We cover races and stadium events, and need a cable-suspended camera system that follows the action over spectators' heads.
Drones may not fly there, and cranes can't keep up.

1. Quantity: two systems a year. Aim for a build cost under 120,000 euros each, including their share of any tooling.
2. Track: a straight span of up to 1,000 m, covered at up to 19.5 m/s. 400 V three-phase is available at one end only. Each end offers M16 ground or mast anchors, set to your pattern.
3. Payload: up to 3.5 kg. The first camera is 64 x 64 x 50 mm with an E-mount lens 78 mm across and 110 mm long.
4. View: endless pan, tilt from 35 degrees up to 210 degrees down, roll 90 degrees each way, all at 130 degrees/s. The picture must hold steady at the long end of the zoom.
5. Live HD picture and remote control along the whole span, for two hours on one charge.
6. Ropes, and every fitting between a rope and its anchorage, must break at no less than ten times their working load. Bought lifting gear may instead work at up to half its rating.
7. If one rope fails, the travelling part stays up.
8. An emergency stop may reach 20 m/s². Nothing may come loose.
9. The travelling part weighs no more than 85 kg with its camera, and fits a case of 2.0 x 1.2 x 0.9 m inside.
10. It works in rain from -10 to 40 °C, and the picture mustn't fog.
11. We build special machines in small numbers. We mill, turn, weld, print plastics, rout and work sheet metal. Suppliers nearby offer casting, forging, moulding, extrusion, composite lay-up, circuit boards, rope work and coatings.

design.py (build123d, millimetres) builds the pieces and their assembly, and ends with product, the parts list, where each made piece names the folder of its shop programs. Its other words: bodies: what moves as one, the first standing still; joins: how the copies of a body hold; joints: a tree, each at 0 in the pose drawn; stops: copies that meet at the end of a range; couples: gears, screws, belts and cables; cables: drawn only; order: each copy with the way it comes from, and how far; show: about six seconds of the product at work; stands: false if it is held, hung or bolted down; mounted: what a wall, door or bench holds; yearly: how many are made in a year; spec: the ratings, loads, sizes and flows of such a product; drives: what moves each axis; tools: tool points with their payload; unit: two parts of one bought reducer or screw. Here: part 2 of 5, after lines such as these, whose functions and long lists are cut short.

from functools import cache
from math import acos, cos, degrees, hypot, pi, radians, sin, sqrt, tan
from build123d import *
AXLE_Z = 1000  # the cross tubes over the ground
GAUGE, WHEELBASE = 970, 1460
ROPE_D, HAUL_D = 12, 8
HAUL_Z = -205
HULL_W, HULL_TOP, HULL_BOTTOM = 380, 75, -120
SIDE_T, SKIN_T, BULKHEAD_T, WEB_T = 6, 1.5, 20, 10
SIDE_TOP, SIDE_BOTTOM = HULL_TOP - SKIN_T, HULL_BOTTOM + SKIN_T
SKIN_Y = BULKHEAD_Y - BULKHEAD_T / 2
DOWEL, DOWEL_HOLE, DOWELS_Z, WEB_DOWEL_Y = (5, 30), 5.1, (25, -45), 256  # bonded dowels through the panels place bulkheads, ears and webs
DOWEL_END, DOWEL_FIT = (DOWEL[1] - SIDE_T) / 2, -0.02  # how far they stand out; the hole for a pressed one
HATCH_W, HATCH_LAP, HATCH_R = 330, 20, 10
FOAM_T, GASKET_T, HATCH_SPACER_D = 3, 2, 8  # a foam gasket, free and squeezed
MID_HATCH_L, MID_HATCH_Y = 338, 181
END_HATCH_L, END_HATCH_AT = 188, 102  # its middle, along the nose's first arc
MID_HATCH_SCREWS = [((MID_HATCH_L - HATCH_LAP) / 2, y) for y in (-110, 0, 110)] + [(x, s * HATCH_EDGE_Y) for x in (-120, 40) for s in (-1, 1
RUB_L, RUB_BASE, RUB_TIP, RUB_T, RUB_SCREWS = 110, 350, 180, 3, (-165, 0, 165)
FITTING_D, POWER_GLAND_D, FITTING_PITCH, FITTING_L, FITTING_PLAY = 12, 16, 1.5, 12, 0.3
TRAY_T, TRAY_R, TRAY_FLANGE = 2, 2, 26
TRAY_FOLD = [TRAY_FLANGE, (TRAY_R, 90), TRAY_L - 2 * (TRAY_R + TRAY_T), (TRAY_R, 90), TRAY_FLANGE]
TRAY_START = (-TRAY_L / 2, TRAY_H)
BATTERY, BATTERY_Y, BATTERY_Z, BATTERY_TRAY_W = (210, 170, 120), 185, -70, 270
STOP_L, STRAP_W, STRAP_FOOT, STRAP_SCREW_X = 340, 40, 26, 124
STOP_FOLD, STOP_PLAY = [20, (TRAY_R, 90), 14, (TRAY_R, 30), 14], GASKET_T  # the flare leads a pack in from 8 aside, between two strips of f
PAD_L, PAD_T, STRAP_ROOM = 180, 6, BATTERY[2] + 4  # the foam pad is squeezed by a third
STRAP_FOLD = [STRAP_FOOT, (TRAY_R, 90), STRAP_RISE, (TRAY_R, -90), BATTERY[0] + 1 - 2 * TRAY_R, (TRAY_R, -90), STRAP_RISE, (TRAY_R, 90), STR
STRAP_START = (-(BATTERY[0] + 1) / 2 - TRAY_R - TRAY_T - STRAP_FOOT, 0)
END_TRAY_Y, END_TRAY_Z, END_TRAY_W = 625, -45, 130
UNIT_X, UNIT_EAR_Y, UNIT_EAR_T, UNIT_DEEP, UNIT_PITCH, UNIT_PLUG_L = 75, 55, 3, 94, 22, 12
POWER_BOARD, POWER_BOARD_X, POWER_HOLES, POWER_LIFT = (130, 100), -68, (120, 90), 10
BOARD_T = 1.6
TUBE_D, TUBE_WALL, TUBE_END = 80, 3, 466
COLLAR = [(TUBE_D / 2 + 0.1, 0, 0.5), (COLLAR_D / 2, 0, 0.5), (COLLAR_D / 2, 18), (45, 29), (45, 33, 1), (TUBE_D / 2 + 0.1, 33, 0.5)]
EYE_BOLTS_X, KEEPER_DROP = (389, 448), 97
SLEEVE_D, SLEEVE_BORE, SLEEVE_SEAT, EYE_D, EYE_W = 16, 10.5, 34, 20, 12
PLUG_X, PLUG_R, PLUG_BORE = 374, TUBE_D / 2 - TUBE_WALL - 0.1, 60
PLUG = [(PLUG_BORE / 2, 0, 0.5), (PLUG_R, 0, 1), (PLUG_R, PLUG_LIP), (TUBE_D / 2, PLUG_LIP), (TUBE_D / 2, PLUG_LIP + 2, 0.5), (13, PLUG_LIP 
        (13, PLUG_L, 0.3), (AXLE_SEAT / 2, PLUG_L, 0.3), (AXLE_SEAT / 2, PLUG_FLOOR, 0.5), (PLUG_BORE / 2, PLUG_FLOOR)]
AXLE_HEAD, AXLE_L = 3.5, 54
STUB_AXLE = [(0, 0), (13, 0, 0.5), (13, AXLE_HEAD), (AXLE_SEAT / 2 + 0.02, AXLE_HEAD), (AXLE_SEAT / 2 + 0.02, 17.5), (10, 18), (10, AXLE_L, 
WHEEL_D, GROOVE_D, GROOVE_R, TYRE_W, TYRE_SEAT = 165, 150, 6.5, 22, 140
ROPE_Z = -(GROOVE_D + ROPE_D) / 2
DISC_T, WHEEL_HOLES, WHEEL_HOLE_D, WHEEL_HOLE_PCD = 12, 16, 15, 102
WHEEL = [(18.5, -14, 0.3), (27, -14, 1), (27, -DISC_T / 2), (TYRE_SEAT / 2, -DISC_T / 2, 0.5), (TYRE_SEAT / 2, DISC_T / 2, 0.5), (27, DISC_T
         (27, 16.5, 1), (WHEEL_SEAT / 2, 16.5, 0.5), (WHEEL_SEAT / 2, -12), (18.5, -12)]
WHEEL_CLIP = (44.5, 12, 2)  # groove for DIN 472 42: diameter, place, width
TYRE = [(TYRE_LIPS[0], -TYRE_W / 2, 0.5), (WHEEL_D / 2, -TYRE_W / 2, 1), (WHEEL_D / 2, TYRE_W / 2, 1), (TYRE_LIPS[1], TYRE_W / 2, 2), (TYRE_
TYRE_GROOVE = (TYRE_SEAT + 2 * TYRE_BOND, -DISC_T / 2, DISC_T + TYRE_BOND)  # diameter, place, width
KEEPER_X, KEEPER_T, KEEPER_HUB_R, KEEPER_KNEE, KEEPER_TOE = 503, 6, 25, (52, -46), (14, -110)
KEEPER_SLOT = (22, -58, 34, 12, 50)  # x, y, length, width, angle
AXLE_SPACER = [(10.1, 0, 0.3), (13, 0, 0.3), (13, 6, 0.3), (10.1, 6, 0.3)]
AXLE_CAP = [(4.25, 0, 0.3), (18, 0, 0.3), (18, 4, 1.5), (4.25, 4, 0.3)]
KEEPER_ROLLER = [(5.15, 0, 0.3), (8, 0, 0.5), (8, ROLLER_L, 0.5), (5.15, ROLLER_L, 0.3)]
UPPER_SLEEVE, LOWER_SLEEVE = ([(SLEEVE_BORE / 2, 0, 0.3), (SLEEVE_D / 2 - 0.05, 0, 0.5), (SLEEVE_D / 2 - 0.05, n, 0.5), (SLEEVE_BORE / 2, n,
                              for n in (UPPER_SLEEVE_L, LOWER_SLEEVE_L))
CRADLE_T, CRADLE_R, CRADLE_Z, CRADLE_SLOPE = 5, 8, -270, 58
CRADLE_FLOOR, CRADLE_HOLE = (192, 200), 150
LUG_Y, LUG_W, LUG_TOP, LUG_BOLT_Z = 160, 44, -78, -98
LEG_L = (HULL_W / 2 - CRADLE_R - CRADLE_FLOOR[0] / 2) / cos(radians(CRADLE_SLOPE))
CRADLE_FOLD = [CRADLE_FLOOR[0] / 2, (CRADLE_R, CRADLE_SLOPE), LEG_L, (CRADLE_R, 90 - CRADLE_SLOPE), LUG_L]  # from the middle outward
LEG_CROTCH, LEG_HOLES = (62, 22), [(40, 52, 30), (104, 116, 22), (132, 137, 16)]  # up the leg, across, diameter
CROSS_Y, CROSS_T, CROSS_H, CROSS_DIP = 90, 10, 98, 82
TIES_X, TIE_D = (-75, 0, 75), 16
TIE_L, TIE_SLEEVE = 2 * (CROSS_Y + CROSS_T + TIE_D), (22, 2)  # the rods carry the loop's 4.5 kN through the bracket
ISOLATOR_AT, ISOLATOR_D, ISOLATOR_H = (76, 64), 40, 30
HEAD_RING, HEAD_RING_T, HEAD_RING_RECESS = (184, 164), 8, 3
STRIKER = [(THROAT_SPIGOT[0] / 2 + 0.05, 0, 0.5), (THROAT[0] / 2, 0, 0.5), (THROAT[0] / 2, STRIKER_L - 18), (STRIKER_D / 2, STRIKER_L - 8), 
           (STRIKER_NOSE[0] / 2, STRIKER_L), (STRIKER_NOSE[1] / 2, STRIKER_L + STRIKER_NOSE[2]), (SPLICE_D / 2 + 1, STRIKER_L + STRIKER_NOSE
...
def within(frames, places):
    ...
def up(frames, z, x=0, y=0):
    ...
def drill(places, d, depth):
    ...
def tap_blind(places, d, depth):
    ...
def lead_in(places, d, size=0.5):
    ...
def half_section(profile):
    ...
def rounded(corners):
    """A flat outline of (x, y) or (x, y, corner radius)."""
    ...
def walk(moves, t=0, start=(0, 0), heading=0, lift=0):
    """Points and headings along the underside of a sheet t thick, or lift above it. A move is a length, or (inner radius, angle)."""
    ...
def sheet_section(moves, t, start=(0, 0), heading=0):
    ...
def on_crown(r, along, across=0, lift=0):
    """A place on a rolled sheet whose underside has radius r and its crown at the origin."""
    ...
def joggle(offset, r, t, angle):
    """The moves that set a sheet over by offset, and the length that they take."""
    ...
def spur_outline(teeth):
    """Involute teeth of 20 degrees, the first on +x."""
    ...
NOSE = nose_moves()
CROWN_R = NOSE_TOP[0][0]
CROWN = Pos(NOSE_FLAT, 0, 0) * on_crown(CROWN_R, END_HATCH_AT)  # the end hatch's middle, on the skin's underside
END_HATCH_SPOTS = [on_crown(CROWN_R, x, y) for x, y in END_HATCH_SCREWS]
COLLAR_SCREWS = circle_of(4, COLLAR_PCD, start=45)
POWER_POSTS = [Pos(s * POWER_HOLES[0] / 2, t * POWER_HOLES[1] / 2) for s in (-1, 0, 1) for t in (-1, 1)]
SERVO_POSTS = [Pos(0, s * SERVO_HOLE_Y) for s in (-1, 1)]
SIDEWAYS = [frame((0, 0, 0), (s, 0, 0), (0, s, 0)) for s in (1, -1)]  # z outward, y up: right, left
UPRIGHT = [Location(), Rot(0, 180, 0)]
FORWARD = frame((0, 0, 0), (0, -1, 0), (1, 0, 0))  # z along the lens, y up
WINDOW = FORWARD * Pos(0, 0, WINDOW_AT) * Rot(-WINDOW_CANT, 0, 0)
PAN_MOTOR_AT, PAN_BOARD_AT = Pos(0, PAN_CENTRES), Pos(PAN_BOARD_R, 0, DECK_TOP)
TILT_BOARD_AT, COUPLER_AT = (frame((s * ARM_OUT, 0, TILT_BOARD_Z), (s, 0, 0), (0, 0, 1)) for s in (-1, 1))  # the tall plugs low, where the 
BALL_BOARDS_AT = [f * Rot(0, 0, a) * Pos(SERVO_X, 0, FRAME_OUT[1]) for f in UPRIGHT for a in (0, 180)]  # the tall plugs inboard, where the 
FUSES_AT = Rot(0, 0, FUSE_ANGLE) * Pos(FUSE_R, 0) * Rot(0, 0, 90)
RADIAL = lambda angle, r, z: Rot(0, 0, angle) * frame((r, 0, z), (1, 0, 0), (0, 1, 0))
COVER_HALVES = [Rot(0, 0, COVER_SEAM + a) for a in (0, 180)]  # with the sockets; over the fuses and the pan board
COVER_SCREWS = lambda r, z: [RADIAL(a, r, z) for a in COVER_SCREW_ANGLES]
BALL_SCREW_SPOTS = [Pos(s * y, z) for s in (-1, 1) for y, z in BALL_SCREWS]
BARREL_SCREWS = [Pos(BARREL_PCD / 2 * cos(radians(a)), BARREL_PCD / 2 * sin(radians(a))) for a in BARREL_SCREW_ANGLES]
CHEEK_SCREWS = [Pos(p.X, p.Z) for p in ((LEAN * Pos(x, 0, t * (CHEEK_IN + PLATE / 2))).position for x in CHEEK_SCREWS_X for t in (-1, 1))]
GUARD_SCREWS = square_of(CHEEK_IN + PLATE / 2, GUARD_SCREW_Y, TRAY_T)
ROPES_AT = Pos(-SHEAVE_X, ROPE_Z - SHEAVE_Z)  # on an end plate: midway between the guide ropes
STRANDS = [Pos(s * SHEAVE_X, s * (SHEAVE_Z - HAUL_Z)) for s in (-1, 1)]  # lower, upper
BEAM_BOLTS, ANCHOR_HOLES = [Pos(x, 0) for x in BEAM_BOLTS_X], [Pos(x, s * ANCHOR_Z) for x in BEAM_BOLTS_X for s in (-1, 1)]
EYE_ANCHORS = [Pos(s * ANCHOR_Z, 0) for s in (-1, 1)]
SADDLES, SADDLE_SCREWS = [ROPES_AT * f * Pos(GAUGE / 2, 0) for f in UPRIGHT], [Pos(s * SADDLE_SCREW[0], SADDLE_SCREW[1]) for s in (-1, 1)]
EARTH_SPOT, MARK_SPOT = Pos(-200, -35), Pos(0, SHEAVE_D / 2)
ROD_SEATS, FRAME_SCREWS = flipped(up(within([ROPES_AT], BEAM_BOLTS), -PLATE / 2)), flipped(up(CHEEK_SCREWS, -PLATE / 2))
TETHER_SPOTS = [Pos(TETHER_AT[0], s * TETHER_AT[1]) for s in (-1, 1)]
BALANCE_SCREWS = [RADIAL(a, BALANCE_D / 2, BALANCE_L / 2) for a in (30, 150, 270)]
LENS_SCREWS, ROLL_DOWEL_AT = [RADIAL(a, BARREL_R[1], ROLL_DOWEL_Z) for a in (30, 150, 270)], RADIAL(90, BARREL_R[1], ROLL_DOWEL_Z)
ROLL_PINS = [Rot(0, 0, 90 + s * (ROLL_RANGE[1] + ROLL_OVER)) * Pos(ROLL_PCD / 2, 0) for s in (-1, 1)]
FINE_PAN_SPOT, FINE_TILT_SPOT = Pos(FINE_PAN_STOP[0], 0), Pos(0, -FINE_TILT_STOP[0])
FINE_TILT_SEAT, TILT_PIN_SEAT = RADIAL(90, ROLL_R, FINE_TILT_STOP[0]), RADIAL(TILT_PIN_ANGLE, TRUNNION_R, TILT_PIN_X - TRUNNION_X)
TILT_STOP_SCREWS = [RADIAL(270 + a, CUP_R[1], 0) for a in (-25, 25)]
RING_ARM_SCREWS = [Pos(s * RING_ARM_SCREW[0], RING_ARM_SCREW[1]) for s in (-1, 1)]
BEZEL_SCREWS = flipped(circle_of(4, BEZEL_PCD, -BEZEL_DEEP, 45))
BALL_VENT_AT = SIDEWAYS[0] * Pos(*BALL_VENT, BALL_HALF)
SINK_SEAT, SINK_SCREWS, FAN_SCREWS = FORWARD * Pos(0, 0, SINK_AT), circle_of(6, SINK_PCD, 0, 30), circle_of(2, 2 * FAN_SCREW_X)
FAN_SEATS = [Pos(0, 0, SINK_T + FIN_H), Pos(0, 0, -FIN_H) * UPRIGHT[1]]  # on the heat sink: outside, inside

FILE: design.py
def make_battery_stop():
    with BuildPart() as part:
        extrude(sheet_section(STOP_FOLD, TRAY_T, (-STOP_FOLD[0] - TRAY_R - TRAY_T, 0)), STOP_L / 2, both=True)
    return part.part


def make_deck():
    with BuildPart() as part:
        with BuildSketch():
            Rectangle(2 * SKIN_Y, HULL_W)
            with PolarLocations(MID_HATCH_Y, 2):
                RectangleRounded(MID_HATCH_L - 2 * HATCH_LAP, HATCH_W - 2 * HATCH_LAP, HATCH_R, mode=Mode.SUBTRACT)
                with Locations(*MID_HATCH_SCREWS):
                    Circle(CLINCH[4][0] / 2, mode=Mode.SUBTRACT)
        extrude(amount=SKIN_T)
    return part.part


def make_nose_skin():
    with BuildPart() as part:
        extrude(sheet_section(NOSE, SKIN_T), HULL_W / 2, both=True)
        with BuildSketch(Plane(CROWN)):
            RectangleRounded(END_HATCH_L - 2 * HATCH_LAP, HATCH_W - 2 * HATCH_LAP, HATCH_R)
        extrude(amount=6, both=True, mode=Mode.SUBTRACT)
        drill([CROWN * p * Pos(0, 0, 3) for p in END_HATCH_SPOTS], CLINCH[4][0], 6)
        drill([Pos(BULKHEAD_T / 2, y, SIDE_BOTTOM - SIDE_TOP) for y in RUB_SCREWS], CLEAR[5], SKIN_T)
    return part.part


def mid_cover(t, open_):
    with BuildPart() as part:
        with BuildSketch():
            RectangleRounded(MID_HATCH_L, HATCH_W, HATCH_R)
            if open_:
                RectangleRounded(MID_HATCH_L - 2 * HATCH_LAP, HATCH_W - 2 * HATCH_LAP, HATCH_R, mode=Mode.SUBTRACT)
            with Locations(*MID_HATCH_SCREWS):
                Circle((HATCH_SPACER_D if open_ else CLEAR[4]) / 2, mode=Mode.SUBTRACT)
        extrude(amount=t)
    return part.part


def make_mid_hatch():
    return mid_cover(SKIN_T, False)


def make_mid_gasket():
    return mid_cover(FOAM_T, True)


def end_cover(lift, t, open_):
    half = degrees(END_HATCH_L / 2 / CROWN_R)
    start = on_crown(CROWN_R, -END_HATCH_L / 2, 0, lift).position
    with BuildPart() as part:
        extrude(sheet_section([(CROWN_R + lift, -2 * half)], t, (start.X, start.Z), half), HATCH_W / 2, both=True)
        fillet([e for e in part.edges().filter_by(GeomType.LINE) if abs(e.length - t) < 0.01], HATCH_R)
        if open_:
            with BuildSketch():
                RectangleRounded(END_HATCH_L - 2 * HATCH_LAP, HATCH_W - 2 * HATCH_LAP, HATCH_R)
            extrude(amount=6, both=True, mode=Mode.SUBTRACT)
        drill([p * Pos(0, 0, 6) for p in END_HATCH_SPOTS], HATCH_SPACER_D if open_ else CLEAR[4], 6)
    return part.part


def make_end_hatch():
    return end_cover(SKIN_T + GASKET_T, SKIN_T, False)


def make_end_gasket():
    return end_cover(SKIN_T, FOAM_T, True)


def make_rub_plate():
    """It keeps the bridles off the nose skin."""
    with BuildPart() as part:
        extrude(rounded([(0, -RUB_BASE / 2, 4), (BULKHEAD_T, -RUB_BASE / 2, 8), (RUB_L, -RUB_TIP / 2, 12), (RUB_L, RUB_TIP / 2, 12), (BULKHEAD_T, RUB_BASE / 2, 8), (0, RUB_BASE / 2, 4)]), RUB_T)
        drill([Pos(BULKHEAD_T / 2, y, RUB_T) for y in RUB_SCREWS], CLEAR[5], RUB_T)
    return part.part


BATTERY_TRAY_HOLES = [(s * STRAP_SCREW_X, 0, CLINCH[5][0]) for s in (-1, 1)]
VIDEO_TRAY_HOLES = [(s * UNIT_X, t * UNIT_EAR_Y, CLINCH[4][0]) for s in (-1, 1) for t in (-1, 1)]
POWER_TRAY_HOLES = VIDEO_TRAY_HOLES[2:] + [(POWER_BOARD_X + p.position.X, p.position.Y, 4.2) for p in POWER_POSTS]


def tray(width, holes):
    with BuildPart() as part:
        extrude(sheet_section(TRAY_FOLD, TRAY_T, TRAY_START, -90), width / 2, both=True)
        for x, y, d in holes:
            drill([Pos(x, y, TRAY_T)], d, TRAY_T)
    return part.part


def make_battery_tray():
    return tray(BATTERY_TRAY_W, BATTERY_TRAY_HOLES)


def make_video_tray():
    return tray(END_TRAY_W, VIDEO_TRAY_HOLES)


def make_power_tray():
    return tray(END_TRAY_W, POWER_TRAY_HOLES)


def make_battery_strap():
    with BuildPart() as part:
        extrude(sheet_section(STRAP_FOLD, TRAY_T, STRAP_START), STRAP_W / 2, both=True)
        drill([Pos(s * STRAP_SCREW_X, 0, TRAY_T) for s in (-1, 1)], CLEAR[5], TRAY_T)
    return part.part


def make_battery_pad():
    with BuildPart() as part:
        with BuildSketch():
            RectangleRounded(PAD_L, STRAP_W, 3)
        extrude(amount=PAD_T)
    return part.part


def board(size, posts):
    with BuildPart() as part:
        with BuildSketch():
            RectangleRounded(*size, 2)
            with Locations(*posts):
                Circle(1.6, mode=Mode.SUBTRACT)
        extrude(amount=BOARD_T)
    return part.part


def make_power_board():
    return board(POWER_BOARD, POWER_POSTS)


def make_servo_board():
    return board(SERVO_BOARD, SERVO_POSTS)


def make_control_board():
    return board(SERVO_BOARD, SERVO_POSTS)


# ================================================================ Cross tubes and wheel units
def turned(profile):
    with BuildPart() as part:
        revolve(half_section(profile))
    return part.part


def across(z, r):
    return [frame((0, s * r, z), (0, s, 0)) for s in (-1, 1)]


def make_cross_tube():
    with BuildPart() as part:
        with BuildSketch():
            Circle(TUBE_D / 2)
            Circle(TUBE_D / 2 - TUBE_WALL, mode=Mode.SUBTRACT)
        extrude(amount=TUBE_END, both=True)
        drill([p for x in EYE_BOLTS_X for s in (-1, 1) for p in across(s * x, TUBE_D / 2)], SLEEVE_D, 10)
    return part.part


def make_tube_collar():
    with BuildPart() as part:
        revolve(half_section(COLLAR))
        tap_blind(flipped(COLLAR_SCREWS), 5, 12)
    return part.part


def make_axle_plug():
    with BuildPart() as part:
        revolve(half_section(PLUG))
        seats = [p for x in EYE_BOLTS_X for p in across(x - PLUG_X, TUBE_D / 2)]
        drill(seats, SLEEVE_D, TUBE_D / 2 - SLEEVE_SEAT)
        drill(seats, SLEEVE_BORE, 14)
    return part.part


def make_stub_axle():
    with BuildPart() as part:
        revolve(half_section(STUB_AXLE))
        tap_blind([Pos(0, 0, AXLE_L)], 8, 18)
    return part.part


def clip_groove(d, z, width):
    drill([Pos(0, 0, z + width)], d, width)


def make_wheel():
    with BuildPart() as part:
        revolve(half_section(WHEEL))
        clip_groove(*WHEEL_CLIP)
        drill(circle_of(WHEEL_HOLES, WHEEL_HOLE_PCD, DISC_T / 2, 180 / WHEEL_HOLES), WHEEL_HOLE_D, DISC_T)
    return part.part


def make_tyre():
    with BuildPart() as part:
        revolve(half_section(TYRE))
        with BuildSketch(Plane.XZ):
            with Locations((GROOVE_D / 2 + 2 * GROOVE_R, 0)):
                SlotCenterToCenter(2 * GROOVE_R, 2 * GROOVE_R)
        revolve(mode=Mode.SUBTRACT)
        clip_groove(*TYRE_GROOVE)
    return part.part


def make_keeper_plate():
    x, y, length, width, angle = KEEPER_SLOT
    with BuildPart() as part:
        with BuildSketch():
            add(rounded([(0, 50, KEEPER_HUB_R), (-KEEPER_KNEE[0], KEEPER_KNEE[1], 6), (-KEEPER_TOE[0], KEEPER_TOE[1], 6), (*KEEPER_TOE, 6), (*KEEPER_KNEE, 6)]))
            Circle(10.2, mode=Mode.SUBTRACT)
            with Locations(Pos(x, y) * Rot(0, 0, angle), Pos(-x, y) * Rot(0, 0, -angle)):
                SlotOverall(length, width, mode=Mode.SUBTRACT)
        extrude(amount=KEEPER_T)
        drill([Pos(0, -KEEPER_DROP, KEEPER_T)], 8, KEEPER_T)
    return part.part


def make_axle_spacer():
    return turned(AXLE_SPACER)


def make_axle_cap():
    return turned(AXLE_CAP)


def make_keeper_roller():
    return turned(KEEPER_ROLLER)


def make_upper_sleeve():
    return turned(UPPER_SLEEVE)


def make_lower_sleeve():
    return turned(LOWER_SLEEVE)


# ================================================================ Head bracket
def cradle_legs():
    """One sloping side with its two legs; x runs up the slope."""
    half = [(0, CRADLE_FLOOR[1] / 2), (LEG_L, LUG_Y + LUG_W / 2), (LEG_L, LUG_Y - LUG_W / 2), (*LEG_CROTCH, 20)]
    with BuildSketch() as sketch:
        add(rounded([(c[0], -c[1], *c[2:]) for c in half] + half[::-1]))
        for x, y, d in LEG_HOLES:
            with Locations((x, y), (x, -y)):
                Circle(d / 2, mode=Mode.SUBTRACT)
    return sketch.sketch


def make_cradle():
    (x, z), slope = walk(CRADLE_FOLD, CRADLE_T)[2]
    lug = walk(CRADLE_FOLD, CRADLE_T)[3]
    with BuildPart() as part:
        extrude(sheet_section(CRADLE_FOLD[:2], CRADLE_T), CRADLE_FLOOR[1] / 2, both=True)
        extrude(Pos(x, 0, z) * Rot(0, -slope, 0) * cradle_legs(), CRADLE_T)
        for s in (-1, 1):
            extrude(Pos(0, s * LUG_Y) * sheet_section(CRADLE_FOLD[3:], CRADLE_T, *lug), LUG_W / 2, both=True)
            drill([frame((HULL_W / 2 + CRADLE_T, s * LUG_Y, LUG_BOLT_Z - CRADLE_Z), (1, 0, 0))], CLEAR[10], CRADLE_T)
        mirror(about=Plane.YZ)
        drill([Pos(0, 0, CRADLE_T)], CRADLE_HOLE, CRADLE_T)
        drill(square_of(*ISOLATOR_AT, CRADLE_T), CLEAR[8], CRADLE_T)
    return part.part


def make_cross_plate():
    (x, z), slope = walk(CRADLE_FOLD, CRADLE_T, lift=CRADLE_T)[2]
    top = x + (CROSS_H - z) / tan(radians(slope))
    with BuildPart() as part:
        with BuildSketch():
            with BuildLine():
                half = [(CRADLE_FLOOR[0] / 2, CRADLE_T), (x, z), (top, CROSS_H), (top - 10, CROSS_H + 6)]
                Polyline(*[(-u, v) for u, v in half[::-1]], *half)
                ThreePointArc(half[-1], (0, CROSS_DIP), (-half[-1][0], half[-1][1]))
            make_face()
            with Locations(*[(u, HAUL_Z - CRADLE_Z) for u in TIES_X]):
                Circle(CLEAR[TIE_D] / 2, mode=Mode.SUBTRACT)
        extrude(amount=CROSS_T / 2, both=True)
    return part.part


def sleeve(d, wall, length):
    with BuildPart() as part:
        with BuildSketch():
            Circle(d / 2)
            Circle(d / 2 - wall, mode=Mode.SUBTRACT)
        extrude(amount=length / 2, both=True)
    return part.part


def make_tie_sleeve():
    return sleeve(*TIE_SLEEVE, 2 * CROSS_Y)


def make_striker():
    """It clears the splice and stands on the thimble's collar, so that a buffer's blow shifts nothing that holds the rope."""
    return turned(STRIKER)


def make_head_ring():
    with BuildPart() as part:
        with BuildSketch():
            RectangleRounded(*HEAD_RING, 16)
        extrude(amount=HEAD_RING_T)
        drill([FLIP], NECK_SPIGOT, HEAD_RING_RECESS)
        drill(circle_of(6, NECK_PCD, HEAD_RING_T), CLEAR[8], HEAD_RING_T)
        drill(up(TETHER_SPOTS, HEAD_RING_T), 6, HEAD_RING_T)
        drill(square_of(*ISOLATOR_AT, HEAD_RING_T), CLEAR[8], HEAD_RING_T)
    return part.part

# ================================================================ Head: pan drive
def make_neck():
    with BuildPart() as part:
        revolve(half_section(NECK))
        clip_groove(*NECK_CLIP)
        tap_blind(circle_of(6, NECK_PCD, NECK_TOP), 8, 16)
        tap_blind(flipped(circle_of(4, DECK_PCD, DECK_TOP, 45)), 5, 12)
        tap_blind(circle_of(3, SLIP_PLATE_PCD, SLIP_Z), 3, 7)
        drill([Pos(-NECK_WAY_R, 0, SLIP_Z)], NECK_WAY_D[0], SLIP_Z - NECK_WAY_Z)
        drill([RADIAL(180, NECK_D / 2, NECK_WAY_Z)], NECK_WAY_D[1], NECK_WAY_L)
        with Locations(RADIAL(180, NECK_D / 2 - NECK_WAY_L, NECK_WAY_Z)):
            Cone(0, NECK_WAY_D[1] / 2, 0.3 * NECK_WAY_D[1], align=DOWN, mode=Mode.SUBTRACT)
    return part.part


def make_pan_deck():
    with BuildPart() as part:
        with BuildSketch():
            Circle(DECK_R)
            Circle(DECK_HOLE / 2, mode=Mode.SUBTRACT)
            with Locations((-DECK_NOTCH[0] - DECK_NOTCH[1] / 2, 0)):
                RectangleRounded(DECK_NOTCH[1], DECK_NOTCH[1] + 24, 10, mode=Mode.SUBTRACT)
        extrude(amount=DECK_T)
        drill(circle_of(4, DECK_PCD, DECK_T, 45), CLEAR[5], DECK_T)
        drill([PAN_MOTOR_AT * Pos(0, 0, DECK_T)], 16, DECK_T)
        drill(within([PAN_MOTOR_AT], circle_of(3, MOTOR_PCD, DECK_T, 90)), CLEAR[3], DECK_T)
        drill(within(up([Pos(PAN_BOARD_R, 0), FUSES_AT], DECK_T), SERVO_POSTS), 3, DECK_T)
        tap_blind(within(COVER_HALVES, COVER_SCREWS(DECK_R, DECK_T / 2)), 3, 7)
    return part.part


COVER_HOLE = NECK_D + 0.8
COVER_LEAD = COVER_BEND * tan(radians(22.5))
STEP_MOVES, STEP_RUN = joggle(COVER_STEP[1], COVER_BEND, COVER_T, -20)
SKIRT_MOVES, SKIRT_RUN = joggle(SKIRT_R - COVER_R + COVER_T, COVER_T, COVER_T, 45)
COVER_FOLD = [COVER_STEP[0] - COVER_HOLE / 2, *STEP_MOVES, COVER_R - COVER_T - COVER_BEVEL - COVER_LEAD - COVER_STEP[0] - STEP_RUN, (COVER_BEND, -45), COVER_BEVEL * sqrt(2) - 2 * COVER_LEAD, (COVER_BEND, -45),
              COVER_TOP - COVER_STEP[1] - COVER_T - COVER_BEVEL - COVER_LEAD - SKIRT_FROM, *SKIRT_MOVES, SKIRT_FROM - SKIRT_RUN - COVER_BOTTOM]


def cover_section():
    return sheet_section(COVER_FOLD, COVER_T, (COVER_HOLE / 2, COVER_TOP - COVER_T))


def cover_half(sockets):
    """Half of the collar; its seam lies along x."""
    seats = [RADIAL(a - COVER_SEAM, COVER_R, SOCKET_Z) for a in sockets]
    with BuildPart() as part:
        revolve(cover_section(), revolution_arc=180)
        with BuildSketch(Plane.XZ):
            with Locations((COVER_R, BEAD_Z)):
                Circle(RIB_H)
        revolve(revolution_arc=180)
        with Locations(*[RADIAL(a, COVER_R, (SKIRT_FROM + RIB_TOP) / 2) for a in range(0, 181, RIB_PITCH)]):
            Box(RIB_W, RIB_TOP - SKIRT_FROM, 2 * RIB_H + 0.2)
        split(bisect_by=Plane.XZ.offset(-SEAM / 2), keep=Keep.BOTTOM)
        drill(COVER_SCREWS(COVER_R, DECK_Z + DECK_T / 2), CLEAR[3], 2 * COVER_T)
        for seat, d in zip(seats, SOCKET_D):
            with Locations(seat):
                Cylinder(SOCKET_BOSS[0] / 2, SOCKET_BOSS[1], align=DOWN)
            drill(flipped([seat]), SOCKET_BOSS[0] - 1, 2 * RIB_H)
            drill([seat], d + FITTING_PLAY, SOCKET_BOSS[1])
    return part.part


def make_pan_cover():
    return cover_half(SOCKET_ANGLES)


def make_pan_hatch():
    return cover_half([])


def make_pan_shaft():
    with BuildPart() as part:
        revolve(half_section(PAN_SHAFT))
        drill(circle_of(4, PAN_PCD, PAN_FLANGE_TOP, 45), CLEAR[5], PAN_FLANGE_TOP - PAN_FLANGE_Z)
    return part.part


def make_pan_nut():
    count, d, pcd, depth = PAN_NUT_HOLES
    with BuildPart() as part:
        revolve(half_section(PAN_NUT))
        drill(circle_of(count, pcd, PAN_NUT[4][1]), d, depth)
    return part.part


def make_pan_gear():
    with BuildPart() as part:
        revolve(half_section(PAN_GEAR))
        extrude(spur_outline(GEAR_TEETH), GEAR_T, mode=Mode.INTERSECT)
        drill(circle_of(4, PAN_PCD, GEAR_T, 45), CLEAR[5], GEAR_T)
        drill(circle_of(GEAR_WINDOWS[0], GEAR_WINDOWS[2], GEAR_T), GEAR_WINDOWS[1], GEAR_T)
    return part.part


def make_pan_pinion():
    with BuildPart() as part:
        revolve(half_section(PINION))
        extrude(spur_outline(PINION_TEETH), 2 * GEAR_T, mode=Mode.INTERSECT)
        drill([RADIAL(0, 7.5, PINION_SCREW_Z)], 3, 7.5)
    return part.part


def make_pan_spacer():
    return turned(PAN_SPACER)


def make_inner_spacer():
    return turned(INNER_SPACER)


def make_slip_plate():
    with BuildPart() as part:
        with BuildSketch():
            Circle(NECK_ROOM / 2 - 0.3)
            Circle(13.3, mode=Mode.SUBTRACT)
            with Locations((-NECK_WAY_R - 3, 0)):
                SlotCenterToCenter(18, 18, mode=Mode.SUBTRACT)
        extrude(amount=SLIP_T)
        drill(circle_of(3, SLIP_PLATE_PCD, SLIP_T), CLEAR[3], SLIP_T)
        drill(circle_of(3, SLIP_PCD, SLIP_T), 3, SLIP_T)
    return part.part


# ================================================================ Head: yoke and tilt drive
def yoke_outline():
    half = YOKE_HALF[1:-1]
    return rounded(half + [(-c[0], *c[1:]) for c in half[::-1]])


def make_yoke():
    with BuildPart() as part:
        extrude(FORWARD * yoke_outline(), YOKE_DEEP / 2, both=True)
        arms = within(SIDEWAYS, [Pos(0, 0, ARM_OUT)])
        drill(arms, TILT_BEARING[1] + TILT_FIT, ARM_OUT - TILT_BEARING_X)
        lead_in(arms, TILT_BEARING[1] + TILT_FIT)
        drill(arms, TILT_LIP, ARM_OUT - ARM_IN)
        drill(within(arms, square_of(CUP_SCREW, CUP_SCREW)), 4, ARM_OUT - ARM_IN)
        drill(within([TILT_BOARD_AT, COUPLER_AT], SERVO_POSTS), 3, ARM_OUT - ARM_IN)
        drill([Pos(0, 0, BRIDGE_TOP)], PAN_BEARING[0], BRIDGE_TOP - BRIDGE_Z)
        lead_in([Pos(0, 0, BRIDGE_TOP)], PAN_BEARING[0])
        drill(circle_of(4, PAN_PCD, BRIDGE_TOP, 45), 5, BRIDGE_TOP - BRIDGE_Z)
        tap_blind([frame((s * x, t * YOKE_DEEP / 2, z), (0, t, 0)) for x, z in SHELL_SCREWS for s in (-1, 1) for t in (-1, 1)], 4, 10)
    return part.part


def make_motor_cup():
    with BuildPart() as part:
        revolve(half_section(MOTOR_CUP))
        drill(square_of(CUP_SCREW, CUP_SCREW, CUP_FLOOR), CLEAR[4], CUP_FLOOR)
        drill(within([Pos(0, 0, TILT_STOP_X - ARM_OUT)], TILT_STOP_SCREWS), CLEAR[4], 5)
        drill([RADIAL(TILT_PIN_ANGLE + TILT_POSE, CUP_R[1], TILT_PIN_X - ARM_OUT)], TILT_PIN[2] + 1, 5)  # the stop pin goes in through it
    return part.part


def make_tilt_stop():
    """It fills the sector that the trunnion's pin must keep out of; the encoder's lead passes through its notch."""
    apex, slope = -TILT_PIN[2] / 2 / sin(radians(TILT_STOP_HALF)), tan(radians(TILT_STOP_HALF))
    with BuildPart() as part:
        with BuildSketch():
            Circle(CUP_R[0])
            Circle(TRUNNION_R + 2, mode=Mode.SUBTRACT)
            Polygon((0, apex), (-CUP_R[0] * slope, apex - CUP_R[0]), (CUP_R[0] * slope, apex - CUP_R[0]), align=None, mode=Mode.INTERSECT)
            with Locations((0, -CUP_R[0])):
                SlotOverall(14, 7, 90, mode=Mode.SUBTRACT)
        extrude(amount=TILT_STOP_T / 2, both=True)
        tap_blind(up(TILT_STOP_SCREWS, CUP_R[0] - CUP_R[1]), 4, 9)
        drill(up(RING_ARM_SCREWS, TILT_STOP_T / 2), 3, TILT_STOP_T)
    return part.part


def make_slip_ring_arm():
    """It holds the rotor in a rubber grommet, so that the slip ring's bearings carry no side load."""
    x, y = RING_ARM_SCREW
    with BuildPart() as part:
        with BuildSketch():
            add(rounded([(x + 5, x + 5, 10), (-x - 5, x + 5, 10), (-x - 5, y - 4.5, 4), (x + 5, y - 4.5, 4)]))
            Circle(RING_ARM_HOLE / 2, mode=Mode.SUBTRACT)
        extrude(amount=RING_ARM_T)
        drill(up(RING_ARM_SCREWS, RING_ARM_T), CLEAR[3], RING_ARM_T)
    return part.part


def make_trunnion():
    with BuildPart() as part:
        revolve(half_section(TRUNNION))
        drill([Pos(x, y, TRUNNION_SEAT) for x, y in TRUNNION_SCREWS], CLEAR[4], TRUNNION_SEAT)
        drill([TILT_PIN_SEAT], TILT_PIN[0], 10)
    return part.part


@cache
def yoke_skin(wall):
    """The front of the white housing's outer body, or of the room that lies wall inside it."""
    near = [(YOKE_ROWS[max(k - 1, 0)], YOKE_ROWS[min(k + 1, len(YOKE_ROWS) - 1)]) for k in range(len(YOKE_ROWS))]
    top, crown = YOKE_ROWS[-1][0], YOKE_ROWS[-1][2] - YOKE_CROWN
    with BuildPart() as part:
        for row, (a, b) in zip(YOKE_ROWS, near):
            with BuildSketch(Plane.XY.offset(row[0])):
                wide, deep = (row[i] - wall * hypot(1, (b[i] - a[i]) / (b[0] - a[0])) for i in (1, 2))
                with BuildLine():
                    oval = Edge.make_spline([Vector(wide * cos(radians(t)), -deep * sin(radians(t))) for t in range(-10, 191, 20)], parameters=list(range(11)))
                    add(oval)
                    Line(oval @ 1, oval @ 0)
                make_face()
        loft()
        bevel = [(0, top - wall), (crown - 0.4 * wall, top - wall), (crown + 50 - 0.4 * wall, top - wall - 50), (crown + 50, top + 10), (0, top + 10)]
        revolve(half_section(bevel), mode=Mode.SUBTRACT)
    return part.part


def hood_room(grown):
    """What the ball and its snout sweep."""
    with BuildPart() as part:
        Sphere(HOOD_R + grown, rotation=(0, 90, 0))
        Box(2 * (HOOD_HALF + grown), 400, 400, mode=Mode.INTERSECT)
    return part.part


def hood_mouth(grown):
    half, top, r = HOOD_HALF + grown, HOOD_Z + grown, HOOD_CORNER + grown
    with BuildPart() as part:
        extrude(FORWARD * rounded([(-half, -200), (half, -200), (half, top, r), (-half, top, r)]), 200, both=True)
    return part.part


@cache
def yoke_half(wall):
    """The housing's front half, solid, with the ball's way cut out; with a wall, the room inside it."""
    with BuildPart() as part:
        add(yoke_skin(wall))
        with Locations((0, 0, UPSTAND_TOP + wall)):
            Cylinder(YOKE_MOUTH_R + YOKE_WALL - wall, UPSTAND_TOP - YOKE_ROWS[-1][0] + 8, align=DOWN)
        if not wall:
            add(split(hood_room(HOOD_WALL), Plane.XY.offset(HOOD_Z + 20), mode=Mode.PRIVATE))
        split(bisect_by=Plane.XZ.offset(-1 if wall else SEAM / 2), keep=Keep.TOP)
        add(hood_mouth(HOOD_WALL * bool(wall)), mode=Mode.SUBTRACT)
        add(hood_room(HOOD_WALL * bool(wall)), mode=Mode.SUBTRACT)
    return part.part


def port_seat(angle, z):
    wide, deep = max(r[1:] for r in YOKE_ROWS)
    c, s = cos(radians(angle)), sin(radians(angle))
    return frame((wide * c, -deep * s, z), (c / wide, -s / deep, 0)) * Pos(0, 0, -PORT_SINK)


def cheek_seat(angle, z):
    low, high = next(rows for rows in zip(YOKE_ROWS, YOKE_ROWS[1:]) if rows[1][0] > z)
    c, s = cos(radians(angle)), sin(radians(angle))
    a, b = (Vector(wide * c, -deep * s, h) for h, wide, deep in (low, high))
    return frame(a + (b - a) * (z - a.Z) / (b.Z - a.Z), Vector(low[1] * s, low[2] * c).cross(b - a))


PORT_SEATS = [port_seat(*p) for p in PORTS]
CROWN_SEAT = RADIAL(-CROWN_SPOT[0], YOKE_ROWS[-1][2] - YOKE_CROWN + YOKE_ROWS[-1][0] - CROWN_SPOT[1], CROWN_SPOT[1]) * Rot(-45, 0, 0)
CHEEK_SEATS = up([cheek_seat(*p) for p in CHEEK_SPOTS] + [CROWN_SEAT], -CHEEK_SINK)


def yoke_shell(seats):
    screws = [FORWARD * Pos(s * x, z, YOKE_DEEP / 2) for x, z in SHELL_SCREWS for s in (-1, 1)]
    with BuildPart() as room:
        add(yoke_half(YOKE_WALL))
        drill(flipped(screws), 14, 100)
        if seats:
            drill(flipped(up(seats, -5)), 19, 20)
            drill(CHEEK_SEATS, *CHEEK_BOSS)
    with BuildPart() as part:
        add(yoke_half(0))
        drill(within(SIDEWAYS, [Pos(0, 0, ARM_IN + 2)]), TILT_SEAL_D + 2, 8)
        drill(within([Pos(0, -DRAIN_AT[0], DRAIN_AT[1])], up(SIDEWAYS, HOOD_HALF + HOOD_WALL + 0.2)), DRAIN_D, 2 * HOOD_WALL)
        drill(up(screws, 5), CLEAR[4], 6)
        drill(flipped(up(screws, 4)), 9, 100)
        if seats:
            drill(seats, 10.2, 8)
            drill(flipped(seats), 15, 20)
            drill(CHEEK_SEATS, TAPPING_PILOT, CHEEK_BOSS[1] - 1.5)
            drill(flipped(CHEEK_SEATS), CHEEK_BOSS[0] - 1, 5)
        add(room.part, mode=Mode.SUBTRACT)
    return part.part


def make_front_yoke_shell():
    return yoke_shell(PORT_SEATS)


@cache
def make_rear_yoke_shell():
    return yoke_shell([])


# ================================================================ Head: ball
def ball_body(wall, snout):
    with BuildPart() as part:
        Sphere(BALL_R - wall, rotation=(0, 90, 90))
        Box(2 * (BALL_HALF - wall), 400, 400, mode=Mode.INTERSECT)
        if snout:
            with Locations(FORWARD):
                Cylinder(SNOUT_R - wall, BALL_R, align=UP)
            split(bisect_by=Plane(WINDOW * Pos(0, 0, -GLASS_BACK * bool(wall))), keep=Keep.BOTTOM)
        else:
            split(bisect_by=Plane(SINK_SEAT * Pos(0, 0, -wall)), keep=Keep.BOTTOM)
    return part.part


def ball_shell(snout):
    bosses = within([WINDOW], BEZEL_SCREWS) if snout else within([SINK_SEAT], SINK_SCREWS)
    with BuildPart() as room:
        add(ball_body(BALL_WALL, snout))
        drill(bosses, *((BEZEL_BOSS, BEZEL_DEEP) if snout else SINK_BOSS))
    with BuildPart() as part:
        add(ball_body(0, snout))
        add(room.part, mode=Mode.SUBTRACT)
        split(bisect_by=Plane.XZ.offset(GASKET_T / 2), keep=Keep.TOP)
        drill(within(SIDEWAYS, [Pos(0, 0, BALL_HALF)]), 36, BALL_WALL)
        with Locations(*[p for p in within(SIDEWAYS, within([Pos(0, 0, BALL_HALF)], BALL_SCREW_SPOTS)) if p.position.Y < 0]):
            CounterSinkHole(CLEAR[3] / 2, 3.4, BALL_WALL, 90)
        if snout:
            drill([WINDOW], WINDOW_D, GLASS_BACK)
            drill(up([WINDOW], -WINDOW_LIP), GLASS_D + 1, GLASS_BACK)
            drill(bosses, TAPPING_PILOT, 8)
        else:
            drill([BALL_VENT_AT], BALL_VENT_D, BALL_WALL)
            drill([SINK_SEAT], SINK_HOLE, BALL_WALL)
            with Locations(*bosses):
                Cylinder(SINK_PIP / 2, GASKET_T, align=UP)  # they set the gasket's squeeze
            drill(up(bosses, GASKET_T), TAPPING_PILOT, SINK_BOSS[1])
    return part.part


def make_front_ball_shell():
    return ball_shell(True)


def make_rear_ball_shell():
    return ball_shell(False)


def make_ball_gasket():
    with BuildPart() as part:
        with BuildSketch():
            Circle(BALL_R - 0.2)
            Rectangle(2 * BALL_HALF - 0.4, 400, mode=Mode.INTERSECT)
            with BuildSketch(mode=Mode.SUBTRACT):
                Circle(BALL_R - BALL_WALL)
                Rectangle(2 * (BALL_HALF - BALL_WALL), 400, mode=Mode.INTERSECT)
            split(bisect_by=Plane.XZ.offset(-18), keep=Keep.BOTTOM)
        extrude(amount=FOAM_T)
    return part.part


def make_sink_gasket():
    with BuildPart() as part:
        with BuildSketch():
            Circle(SINK_D / 2)
            Circle(SINK_HOLE / 2, mode=Mode.SUBTRACT)
            with Locations(*SINK_SCREWS):
                Circle(SINK_PIP / 2 + 0.2, mode=Mode.SUBTRACT)
        extrude(amount=FOAM_T)
    return part.part


def fin_block():
    """The outline of the fins and of the two posts that carry a fan."""
    with BuildSketch() as sketch:
        Rectangle(FIN_FIELD, FIN_L)
        SlotCenterToCenter(2 * FAN_SCREW_X, FAN_POST)
        fillet([v for v in sketch.vertices() if abs(v.X) < FIN_FIELD / 2 + 0.01 and abs(v.Y) < FAN_POST], 6)
    return sketch.sketch


def make_heat_sink():
    with BuildPart() as part:
        extrude(Pos(0, 0, -FIN_H) * fin_block(), SINK_T + 2 * FIN_H)
        with Locations(*FAN_SEATS), GridLocations(FIN_T + FIN_GAP, 0, FINS - 1, 1):
            Box(FIN_GAP, FIN_L, FIN_H, align=DOWN, mode=Mode.SUBTRACT)
        Cylinder(SINK_D / 2, SINK_T, align=UP)
        drill(up(SINK_SCREWS, SINK_T), CLEAR[3], SINK_T)
        drill([Pos(*FAN_LEAD_AT, SINK_T)], FAN_LEAD_HOLE, SINK_T)
        tap_blind(within(FAN_SEATS, FAN_SCREWS), 3, 7)
    return part.part


def make_window_gasket():
    with BuildPart() as part:
        with BuildSketch():
            Circle(GLASS_D / 2)
            Circle(WINDOW_D / 2, mode=Mode.SUBTRACT)
        extrude(amount=FOAM_T)
    return part.part


def make_window_bezel():
    """From inside it presses the glass onto its gasket."""
    foot = -BEZEL_DEEP - BEZEL_WALL
    with BuildPart() as part:
        with BuildSketch(Plane.XY.offset(foot)):
            SlotCenterToCenter(BEZEL_PCD, BEZEL_BOSS, 45)
            SlotCenterToCenter(BEZEL_PCD, BEZEL_BOSS, -45)
        extrude(amount=BEZEL_WALL)
        with Locations((0, 0, foot)):
            Cylinder(GLASS_D / 2, -foot - GLASS_BACK, align=UP)
        drill([Location()], GLASS_D - 2 * BEZEL_WALL, -foot)
        drill(up(BEZEL_SCREWS, BEZEL_WALL), CLEAR[3], BEZEL_WALL)
    return part.part


def pivot_seats(faces):
    """A pocket for a stator, and under it a bearing seat with its lip."""
    drill(faces, PIVOT_MOTOR[1] + 0.04, PIVOT_POCKET)
    drill(faces, PIVOT_BEARING[1] + PIVOT_FIT, PIVOT_SEAT)
    drill(faces, PIVOT_LIP, PIVOT_SEAT + 2)
    lead_in(faces, PIVOT_MOTOR[1] + 0.04)
    lead_in(up(faces, -PIVOT_POCKET), PIVOT_BEARING[1] + PIVOT_FIT)


def tilt_frame_outline():
    with BuildSketch() as sketch:
        RectangleRounded(2 * FRAME_OUT[0], 2 * FRAME_OUT[1], FRAME_R[0])
        RectangleRounded(2 * FRAME_IN[0], 2 * FRAME_IN[1], FRAME_R[1], mode=Mode.SUBTRACT)
        with GridLocations(2 * FRAME_WAY[0], 0, 2, 1):
            Circle(FRAME_WAY[1], mode=Mode.SUBTRACT)
    return sketch.sketch


def make_tilt_frame():
    wall = FRAME_OUT[0] - FRAME_IN[0]
    with BuildPart() as part:
        extrude(FORWARD * tilt_frame_outline(), RING_DEEP / 2, both=True)
        pivot_seats(within(UPRIGHT, [Pos(0, 0, FRAME_OUT[1])]))
        sides = within(SIDEWAYS, [Pos(0, 0, FRAME_OUT[0])])
        drill(sides, TILT_BEARING[0] + 0.04, FRAME_OUT[0] - TRUNNION_X)
        drill(sides[:1], FRAME_BORE, wall)
        drill(within(sides, [Pos(*p) for p in TRUNNION_SCREWS]), 4, wall)
        drill(within(sides, BALL_SCREW_SPOTS), 3, wall)
        tap_blind(within(BALL_BOARDS_AT, SERVO_POSTS), 3, 8)
        drill(up([FINE_PAN_SPOT], FRAME_OUT[1]), DOWEL[0] + DOWEL_FIT, FRAME_OUT[1] - FRAME_IN[1])
    return part.part


def gimbal_outline():
    with BuildSketch() as sketch:
        RectangleRounded(2 * GIMBAL_OUT[0], 2 * GIMBAL_OUT[1], GIMBAL_R[0])
        RectangleRounded(2 * GIMBAL_IN[0], 2 * GIMBAL_IN[1], GIMBAL_R[1], mode=Mode.SUBTRACT)
    return sketch.sketch


def make_gimbal_ring():
    with BuildPart() as part:
        extrude(FORWARD * gimbal_outline(), RING_DEEP / 2, both=True)
        pivot_seats(within(SIDEWAYS, [Pos(0, 0, GIMBAL_OUT[0])]))
        drill(within(UPRIGHT, [Pos(0, 0, GIMBAL_OUT[1])]), PIVOT_HOLE, GIMBAL_OUT[1] - GIMBAL_IN[1])
        lead_in(within(UPRIGHT, [Pos(0, 0, GIMBAL_OUT[1])]), PIVOT_HOLE, 0.3)
        drill(up([FINE_PAN_SPOT], GIMBAL_OUT[1]), FINE_PAN_STOP[2], BUSH_L)
        drill(up([FINE_TILT_SPOT], GIMBAL_OUT[1]), DOWEL[0] + DOWEL_FIT, GIMBAL_OUT[1] - GIMBAL_IN[1])
    return part.part


def make_pivot_pin():
    return turned(PIVOT_PIN)


def make_roll_housing():
    with BuildPart() as part:
        revolve(half_section(ROLL_HOUSING))
        drill([RADIAL(a, ROLL_R, 0) for a in (0, 180)], PIVOT_HOLE, 16)
        drill([FINE_TILT_SEAT], FINE_TILT_STOP[2], BUSH_L)
        with Locations(Rot(0, 0, LEAD_SLOT_ANGLE) * Pos(ROLL_R, 0, -ROLL_HALF)):
            Box(16, *LEAD_SLOT, align=UP, mode=Mode.SUBTRACT)
        tap_blind(circle_of(6, ROLL_PCD, ROLL_FACE), 3, 7)
        tap_blind(up(ROLL_PINS, ROLL_FACE), ROLL_PIN[0], 9)
    return part.part


def make_roll_retainer():
    with BuildPart() as part:
        with BuildSketch():
            Circle(ROLL_R - 0.5)
            Circle(50.5, mode=Mode.SUBTRACT)
        extrude(amount=RETAINER_T)
        drill(circle_of(6, ROLL_PCD, RETAINER_T), CLEAR[3], RETAINER_T)
        drill(up(ROLL_PINS, RETAINER_T), CLEAR[ROLL_PIN[0]], RETAINER_T)
    return part.part


def make_roll_barrel():
    with BuildPart() as part:
        revolve(half_section(BARREL))
        tap_blind(flipped(within([Pos(0, 0, BARREL_END)], BARREL_SCREWS)), 3, 7)
        drill(LENS_SCREWS, 4, 10)
        drill([ROLL_DOWEL_AT], ROLL_DOWEL[0] + DOWEL_FIT, 10)
    return part.part


def make_roll_sleeve():
    return turned(ROLL_SLEEVE)

def make_camera_plate():
    with BuildPart() as part:
        with BuildSketch():
            Circle(PLATE_R)
            RectangleRounded(*PLATE_EARS, 6)
            Circle(CAMERA_THROAT[0] / 2 + 0.5, mode=Mode.SUBTRACT)
        extrude(amount=PLATE_T)
        drill(within([Pos(0, 0, PLATE_T)], BARREL_SCREWS + square_of(CAMERA_SCREW, CAMERA_SCREW)), CLEAR[3], PLATE_T)
        drill(square_of(GYRO_SCREW_X, GYRO_Y, PLATE_T), CLEAR[4], PLATE_T)
    return part.part


def make_trim_weight():
    with BuildPart() as part:
        with BuildSketch():
            RectangleRounded(*TRIM[:2], 3)
        extrude(amount=TRIM[2])
        tap_blind([Pos(s * GYRO_SCREW_X, 0, TRIM[2]) for s in (-1, 1)], 4, 9)
    return part.part


def make_balance_ring():
    with BuildPart() as part:
        revolve(half_section(BALANCE_RING))
        drill(BALANCE_SCREWS, 4, BALANCE_D / 2 - BARREL_R[0])
    return part.part


# ================================================================ Stations
def sheave_disc(d, t):
    with BuildPart() as part:
        with BuildSketch():
            Circle(d / 2)
            Circle(HUB_D / 2, mode=Mode.SUBTRACT)
            for places, hole in ((circle_of(SHEAVE_WINDOWS[0], SHEAVE_WINDOWS[2]), SHEAVE_WINDOWS[1]), (circle_of(RIM_BOLTS, RIM_PCD, 0, 30), CLEAR[6]), (circle_of(6, HUB_PCD, 0, 30), CLEAR[10])):
                with Locations(*places):
                    Circle(hole / 2, mode=Mode.SUBTRACT)
        extrude(amount=t / 2, both=True)
    return part.part


def make_sheave_flange():
    return sheave_disc(SHEAVE_RIM, SHEAVE_T)


def make_sheave_core():
    return sheave_disc(CORE_D, CORE_T)


def make_sheave_lining():
    with BuildPart() as part:
        with BuildSketch():
            Circle((SHEAVE_D - HAUL_D) / 2)
            Circle(CORE_D / 2 + 0.1, mode=Mode.SUBTRACT)
        extrude(amount=CORE_T / 2, both=True)
    return part.part


def make_sheave_guard():
    with BuildPart() as part:
        extrude(sheet_section(GUARD_FOLD, TRAY_T, (-CHEEK_OUT, 0)), GUARD_L / 2, both=True)
        drill(GUARD_SCREWS, CLEAR[6], TRAY_T)
    return part.part


def make_sheave_hub():
    with BuildPart() as part:
        revolve(half_section(HUB))
        drill(circle_of(6, HUB_PCD, 24, 30), 10, 24 - HUB_FLANGE_Z)
    return part.part


KEY_SEATS = lambda z: [frame((s * (SHAFT_R - KEY_DEPTH), 0, z), (s, 0, 0), (0, 0, 1)) for s in (1, -1)]


def make_drive_shaft():
    with BuildPart() as part:
        revolve(half_section(DRIVE_SHAFT))
        for z, length in (DRIVE_KEY, BRAKE_KEY):
            with BuildSketch(*[Plane(seat) for seat in KEY_SEATS(z)]):
                SlotOverall(length, KEY[0])
            extrude(amount=KEY[1], mode=Mode.SUBTRACT)
    return part.part


def make_return_shaft():
    return turned(RETURN_SHAFT)


def cheek_plate():
    """What both stations' cheeks share: the bearing unit's holes, and those for end plates and guards. Its outer face is on top."""
    with BuildPart() as part:
        with BuildSketch():
            Rectangle(*CHEEK)
            Circle(CHEEK_HOLE / 2, mode=Mode.SUBTRACT)
        extrude(amount=PLATE)
        drill(square_of(UNIT_BOLT, UNIT_BOLT, PLATE), 14, PLATE)
        tap_blind([frame((x, t * CHEEK[1] / 2, PLATE / 2), (0, t, 0)) for x in CHEEK_SCREWS_X for t in (-1, 1)], 10, 24)
        tap_blind([frame((s * CHEEK[0] / 2, t * GUARD_SCREW_Y, PLATE / 2), (s, 0, 0)) for s in (-1, 1) for t in (-1, 1)], 6, 14)
    return part.part


def make_station_cheek():
    with BuildPart() as part:
        add(cheek_plate())
        drill(square_of(DRIVE_BOLT, DRIVE_BOLT, PLATE), 12, PLATE)
        drill(up([MARK_SPOT], PLATE), MARK_D, PLATE)
    return part.part


def make_return_cheek():
    with BuildPart() as part:
        add(cheek_plate())
        with BuildSketch():
            with GridLocations(*CHEEK_POCKET_PITCH, 3, 2):
                RectangleRounded(*CHEEK_POCKET)
        extrude(amount=PLATE - CHEEK_FLOOR, mode=Mode.SUBTRACT)
    return part.part


def end_plate(wings, holes):
    """What both stations' end plates share: the body over the guards' ends, its screws, and the strands' ways."""
    with BuildPart() as part:
        with BuildSketch():
            add(rounded([(s * x, s * y, r) for s in (1, -1) for x, y, r in END_PLATE[::-1]]))
            add(wings)
        extrude(amount=PLATE / 2, both=True)
        for places, d in [(CHEEK_SCREWS, CLEAR[10]), (STRANDS, STRAND_HOLE), (within(STRANDS, square_of(GUIDE_SCREW, GUIDE_SCREW)), 8), *holes]:
            drill(up(places, PLATE / 2), d, PLATE)
    return part.part


def make_station_plate():
    with BuildSketch() as wings:
        with Locations(ROPES_AT * Pos(0, SADDLE_SCREW[1] / 2)):
            RectangleRounded(GAUGE + WING[0], WING[1], 6)
        with Locations(*up(SADDLES, 0, y=-WING[1] / 2)):
            SlotCenterToCenter(WING[1], WING_SLOT, 90, mode=Mode.SUBTRACT)
    return end_plate(wings.sketch, [([Location()], CLEAR[16]), ([Pos(p.position) for p in within(SADDLES, SADDLE_SCREWS)], 6)])


def make_winch_frame():
    """Its legs stand on the ground, and nothing stands proud of its back, which lies on the site's anchors."""
    ground, high = -AXLE_Z - ROPE_Z, ANCHOR_Z + ANCHOR_EDGE
    sides = [[(x + s * ANCHOR_EDGE, high, 20), (x + s * ANCHOR_EDGE, -high), (SHEAVE_X + s * STAND_W / 2, ground, 6), (SHEAVE_X + s * (STAND_W / 2 - STAND_LEG), ground, 6),
              (x + s * (ANCHOR_EDGE - STAND_LEG - 10), -high, 10)] for s, x in zip((-1, 1), BEAM_BOLTS_X)]
    with BuildPart() as part:
        add(end_plate(ROPES_AT * rounded(sides[0] + sides[1][::-1]), [(within([ROPES_AT], ANCHOR_HOLES), CLEAR[16]), ([EARTH_SPOT], 6)]))
        drill(ROD_SEATS, *ROD_SINK)
        drill(ROD_SEATS, ROD_BUSH_D, PLATE)
        with Locations(*FRAME_SCREWS):
            CounterSinkHole(CLEAR[10] / 2, FRAME_SINK / 2, PLATE, 90)
    return part.part


def make_anchor_plate():
    """Its origin is the eye that the return station is drawn to; the two anchors beside that eye take the loop's pull."""
    high = ANCHOR_Z + ANCHOR_EDGE
    left, right = ([tuple((ROPES_AT * Pos(x + s * ANCHOR_EDGE, t * high)).position)[:2] + (20,) for t in (1, -1)] for s, x in zip((-1, 1), BEAM_BOLTS_X))
    with BuildPart() as part:
        extrude(rounded([*left, *right[::-1], (high, ANCHOR_EDGE, 100), (-high, ANCHOR_EDGE, 100)]), PLATE / 2, both=True)
        drill(up([Location()] + within([ROPES_AT], BEAM_BOLTS), PLATE / 2), 16, PLATE)
        drill(up(within([ROPES_AT], ANCHOR_HOLES) + EYE_ANCHORS, PLATE / 2), CLEAR[16], PLATE)
    return part.part


def make_rope_saddle():
    """Its slot lies across the wing's, so that the two shut the rope in."""
    slot = ROPE_D + 1
    with BuildPart() as part:
        with BuildSketch():
            with Locations((0, SADDLE_SCREW[1] / 2 - 3)):
                RectangleRounded(*SADDLE[:2], 6)
            with Locations((SADDLE[0] / 2, (ROPE_D - slot) / 2)):
                SlotCenterToCenter(SADDLE[0], slot, mode=Mode.SUBTRACT)
        extrude(amount=SADDLE[2] / 2, both=True)
        drill(up(SADDLE_SCREWS, SADDLE[2] / 2), CLEAR[6], SADDLE[2])
    return part.part


def make_spreader():
    with BuildPart() as part:
        with BuildSketch(Plane.YZ):
            RectangleRounded(*BEAM, BEAM_WALL + 2)
            RectangleRounded(BEAM[0] - 2 * BEAM_WALL, BEAM[1] - 2 * BEAM_WALL, 2, mode=Mode.SUBTRACT)
        extrude(amount=BEAM_L / 2, both=True)
        drill([frame((x, BEAM[0] / 2, 0), (0, 1, 0)) for x in (-GAUGE / 2, *BEAM_BOLTS_X, GAUGE / 2)], CLEAR[16], BEAM[0])
        drill([Pos(BOX_X + s * BOX_SCREW, 0, BEAM[1] / 2) for s in (-1, 1)], 5, BEAM_WALL)
    return part.part


def make_beam_sleeve():
    return sleeve(*BEAM_SLEEVE)


def make_rod_bush():
    with BuildPart() as part:
        revolve(half_section(ROD_BUSH))
        drill([Pos(0, 0, ROD_BUSH_L)], 16, ROD_BUSH_L)
    return part.part


def make_beam_packer():
    """It takes a bolt's load to the corners of the hollow spreader."""
    with BuildPart() as part:
        with BuildSketch():
            RectangleRounded(PACKER_W, BEAM[1], 6)
        extrude(amount=PACKER_T)
        drill([Pos(0, 0, PACKER_T)], CLEAR[16], PACKER_T)
    return part.part


# ================================================================ Bought: fasteners and bearings
def hexagon(flats):
    with BuildSketch() as sketch:
        RegularPolygon(flats / 2, 6, major_radius=False)
    return sketch.sketch


def screw(head, d, length, key):
    top = head[-1][1]
    with BuildPart() as part:
        revolve(half_section([(0, -length), (d / 2, -length, min(0.12 * d, 0.6)), *head, (0, top)]))
        extrude(Pos(0, 0, top) * hexagon(key), -0.35 * d, mode=Mode.SUBTRACT)
    return part.part


@cache
def cap_screw(d, length):
    head, key = {3: (5.5, 2.5), 4: (7, 3), 5: (8.5, 4), 6: (10, 5), 8: (13, 6), 10: (16, 8), 12: (18, 10), 14: (21, 12), 16: (24, 14)}[d]
    return screw([(d / 2, 0), (head / 2, 0), (head / 2, d, 0.08 * d)], d, length, key)


@cache
def button_screw(d, length):
    head, high, key = {3: (5.7, 1.65, 2), 4: (7.6, 2.2, 2.5), 5: (9.5, 2.75, 3), 8: (14, 4.4, 5)}[d]
    return screw([(d / 2, 0), (head / 2, 0), (head / 2, 0.15 * high), (0.4 * head, 0.6 * high), (0.22 * head, high)], d, length, key)


@cache
def sunk_screw(d, length):
    return screw([(d / 2, -0.62 * d), (1.12 * d, 0)], d, length, {3: 2, 10: 6}[d])


def tapping_screw(length):
    return screw([(1.45, 0), (2.75, 0), (2.75, 1.4), (1.8, 2.4)], 2.9, length, 2)


def thumb_screw():
    return screw([(2, 0), (4, 0), (4, 6), (8, 6), (8, 9.5, 0.5)], 4, 10, 2.5)


def stop_pin(d, length, sleeve, high):
    return screw([(d / 2, 0), (sleeve / 2, 0), (sleeve / 2, high, 0.5)], d, length, d - 1)


def dowel(d, length):
    return turned([(0, 0), (d / 2, 0, 0.1 * d), (d / 2, length, 0.1 * d), (0, length)])


def set_screw(d, length, key):
    return screw([(d / 2, 0)], d, length, key)


def shoulder_screw():
    return screw([(4, -120), (4.99, -120), (4.99, 0), (8, 0), (8, 7, 0.6)], 8, 133, 5)


@cache
def ring(bore, outside, width):
    edge = min(0.3, (outside - bore) / 12)
    return turned([(bore / 2, 0, edge), (outside / 2, 0, edge), (outside / 2, width, edge), (bore / 2, width, edge)])


@cache
def lock_nut(d):
    flats, high, over = {6: (10, 5.2, 7), 10: (16, 8.4, 11.4), 16: (24, 14.8, 19.6)}[d]
    with BuildPart() as part:
        extrude(hexagon(flats), high)
        Cylinder(0.45 * flats, over, align=UP)
        drill([Pos(0, 0, over)], d, over)
    return part.part


@cache
def plain_nut(d, flats, high):
    with BuildPart() as part:
        extrude(hexagon(flats), high)
        drill([Pos(0, 0, high)], d, high)
    return part.part


def blind_nut():
    shank, body = (d / 2 for d in CLINCH[4])
    return turned([(2, -0.9), (shank, -0.9), (shank, 0), (body, 0), (body, 2), (2.6, 2), (2.6, 10.3), (0, 10.3), (0, 8), (2, 8)])


@cache
def clinch_nut(d):
    return turned([(d / 2, -0.9), (CLINCH[d][0] / 2, -0.9), (CLINCH[d][0] / 2, 0), (CLINCH[d][1] / 2, 0), (CLINCH[d][1] / 2, 2), (d / 2, 2)])


def bearing_inner(size):
    return ring(size[0], size[0] + 0.32 * (size[1] - size[0]), size[2])


def bearing_outer(size):
    return ring(size[0] + 0.32 * (size[1] - size[0]) + 0.4, size[1], size[2])


def bore_clip(groove, bore, t):
    with BuildPart() as part:
        Cylinder(groove / 2, t, align=UP)
        drill([Pos(0, 0, t)], bore, t)
        Box(groove, 9, 3 * t, align=(Align.MIN, Align.CENTER, Align.CENTER), mode=Mode.SUBTRACT)
    return part.part


def eye_bolt(d, length, head, wide):
    with BuildPart() as part:
        Cylinder(head / 2, wide, rotation=(0, 90, 0))
        Cylinder(d / 2, length, align=UP)
        drill([frame((wide / 2, 0, 0), (1, 0, 0))], d + 0.1, wide)
    return part.part


def rod(d, length):
    return turned([(0, -length), (d / 2, -length, 0.6), (d / 2, 0, 0.6), (0, 0)])
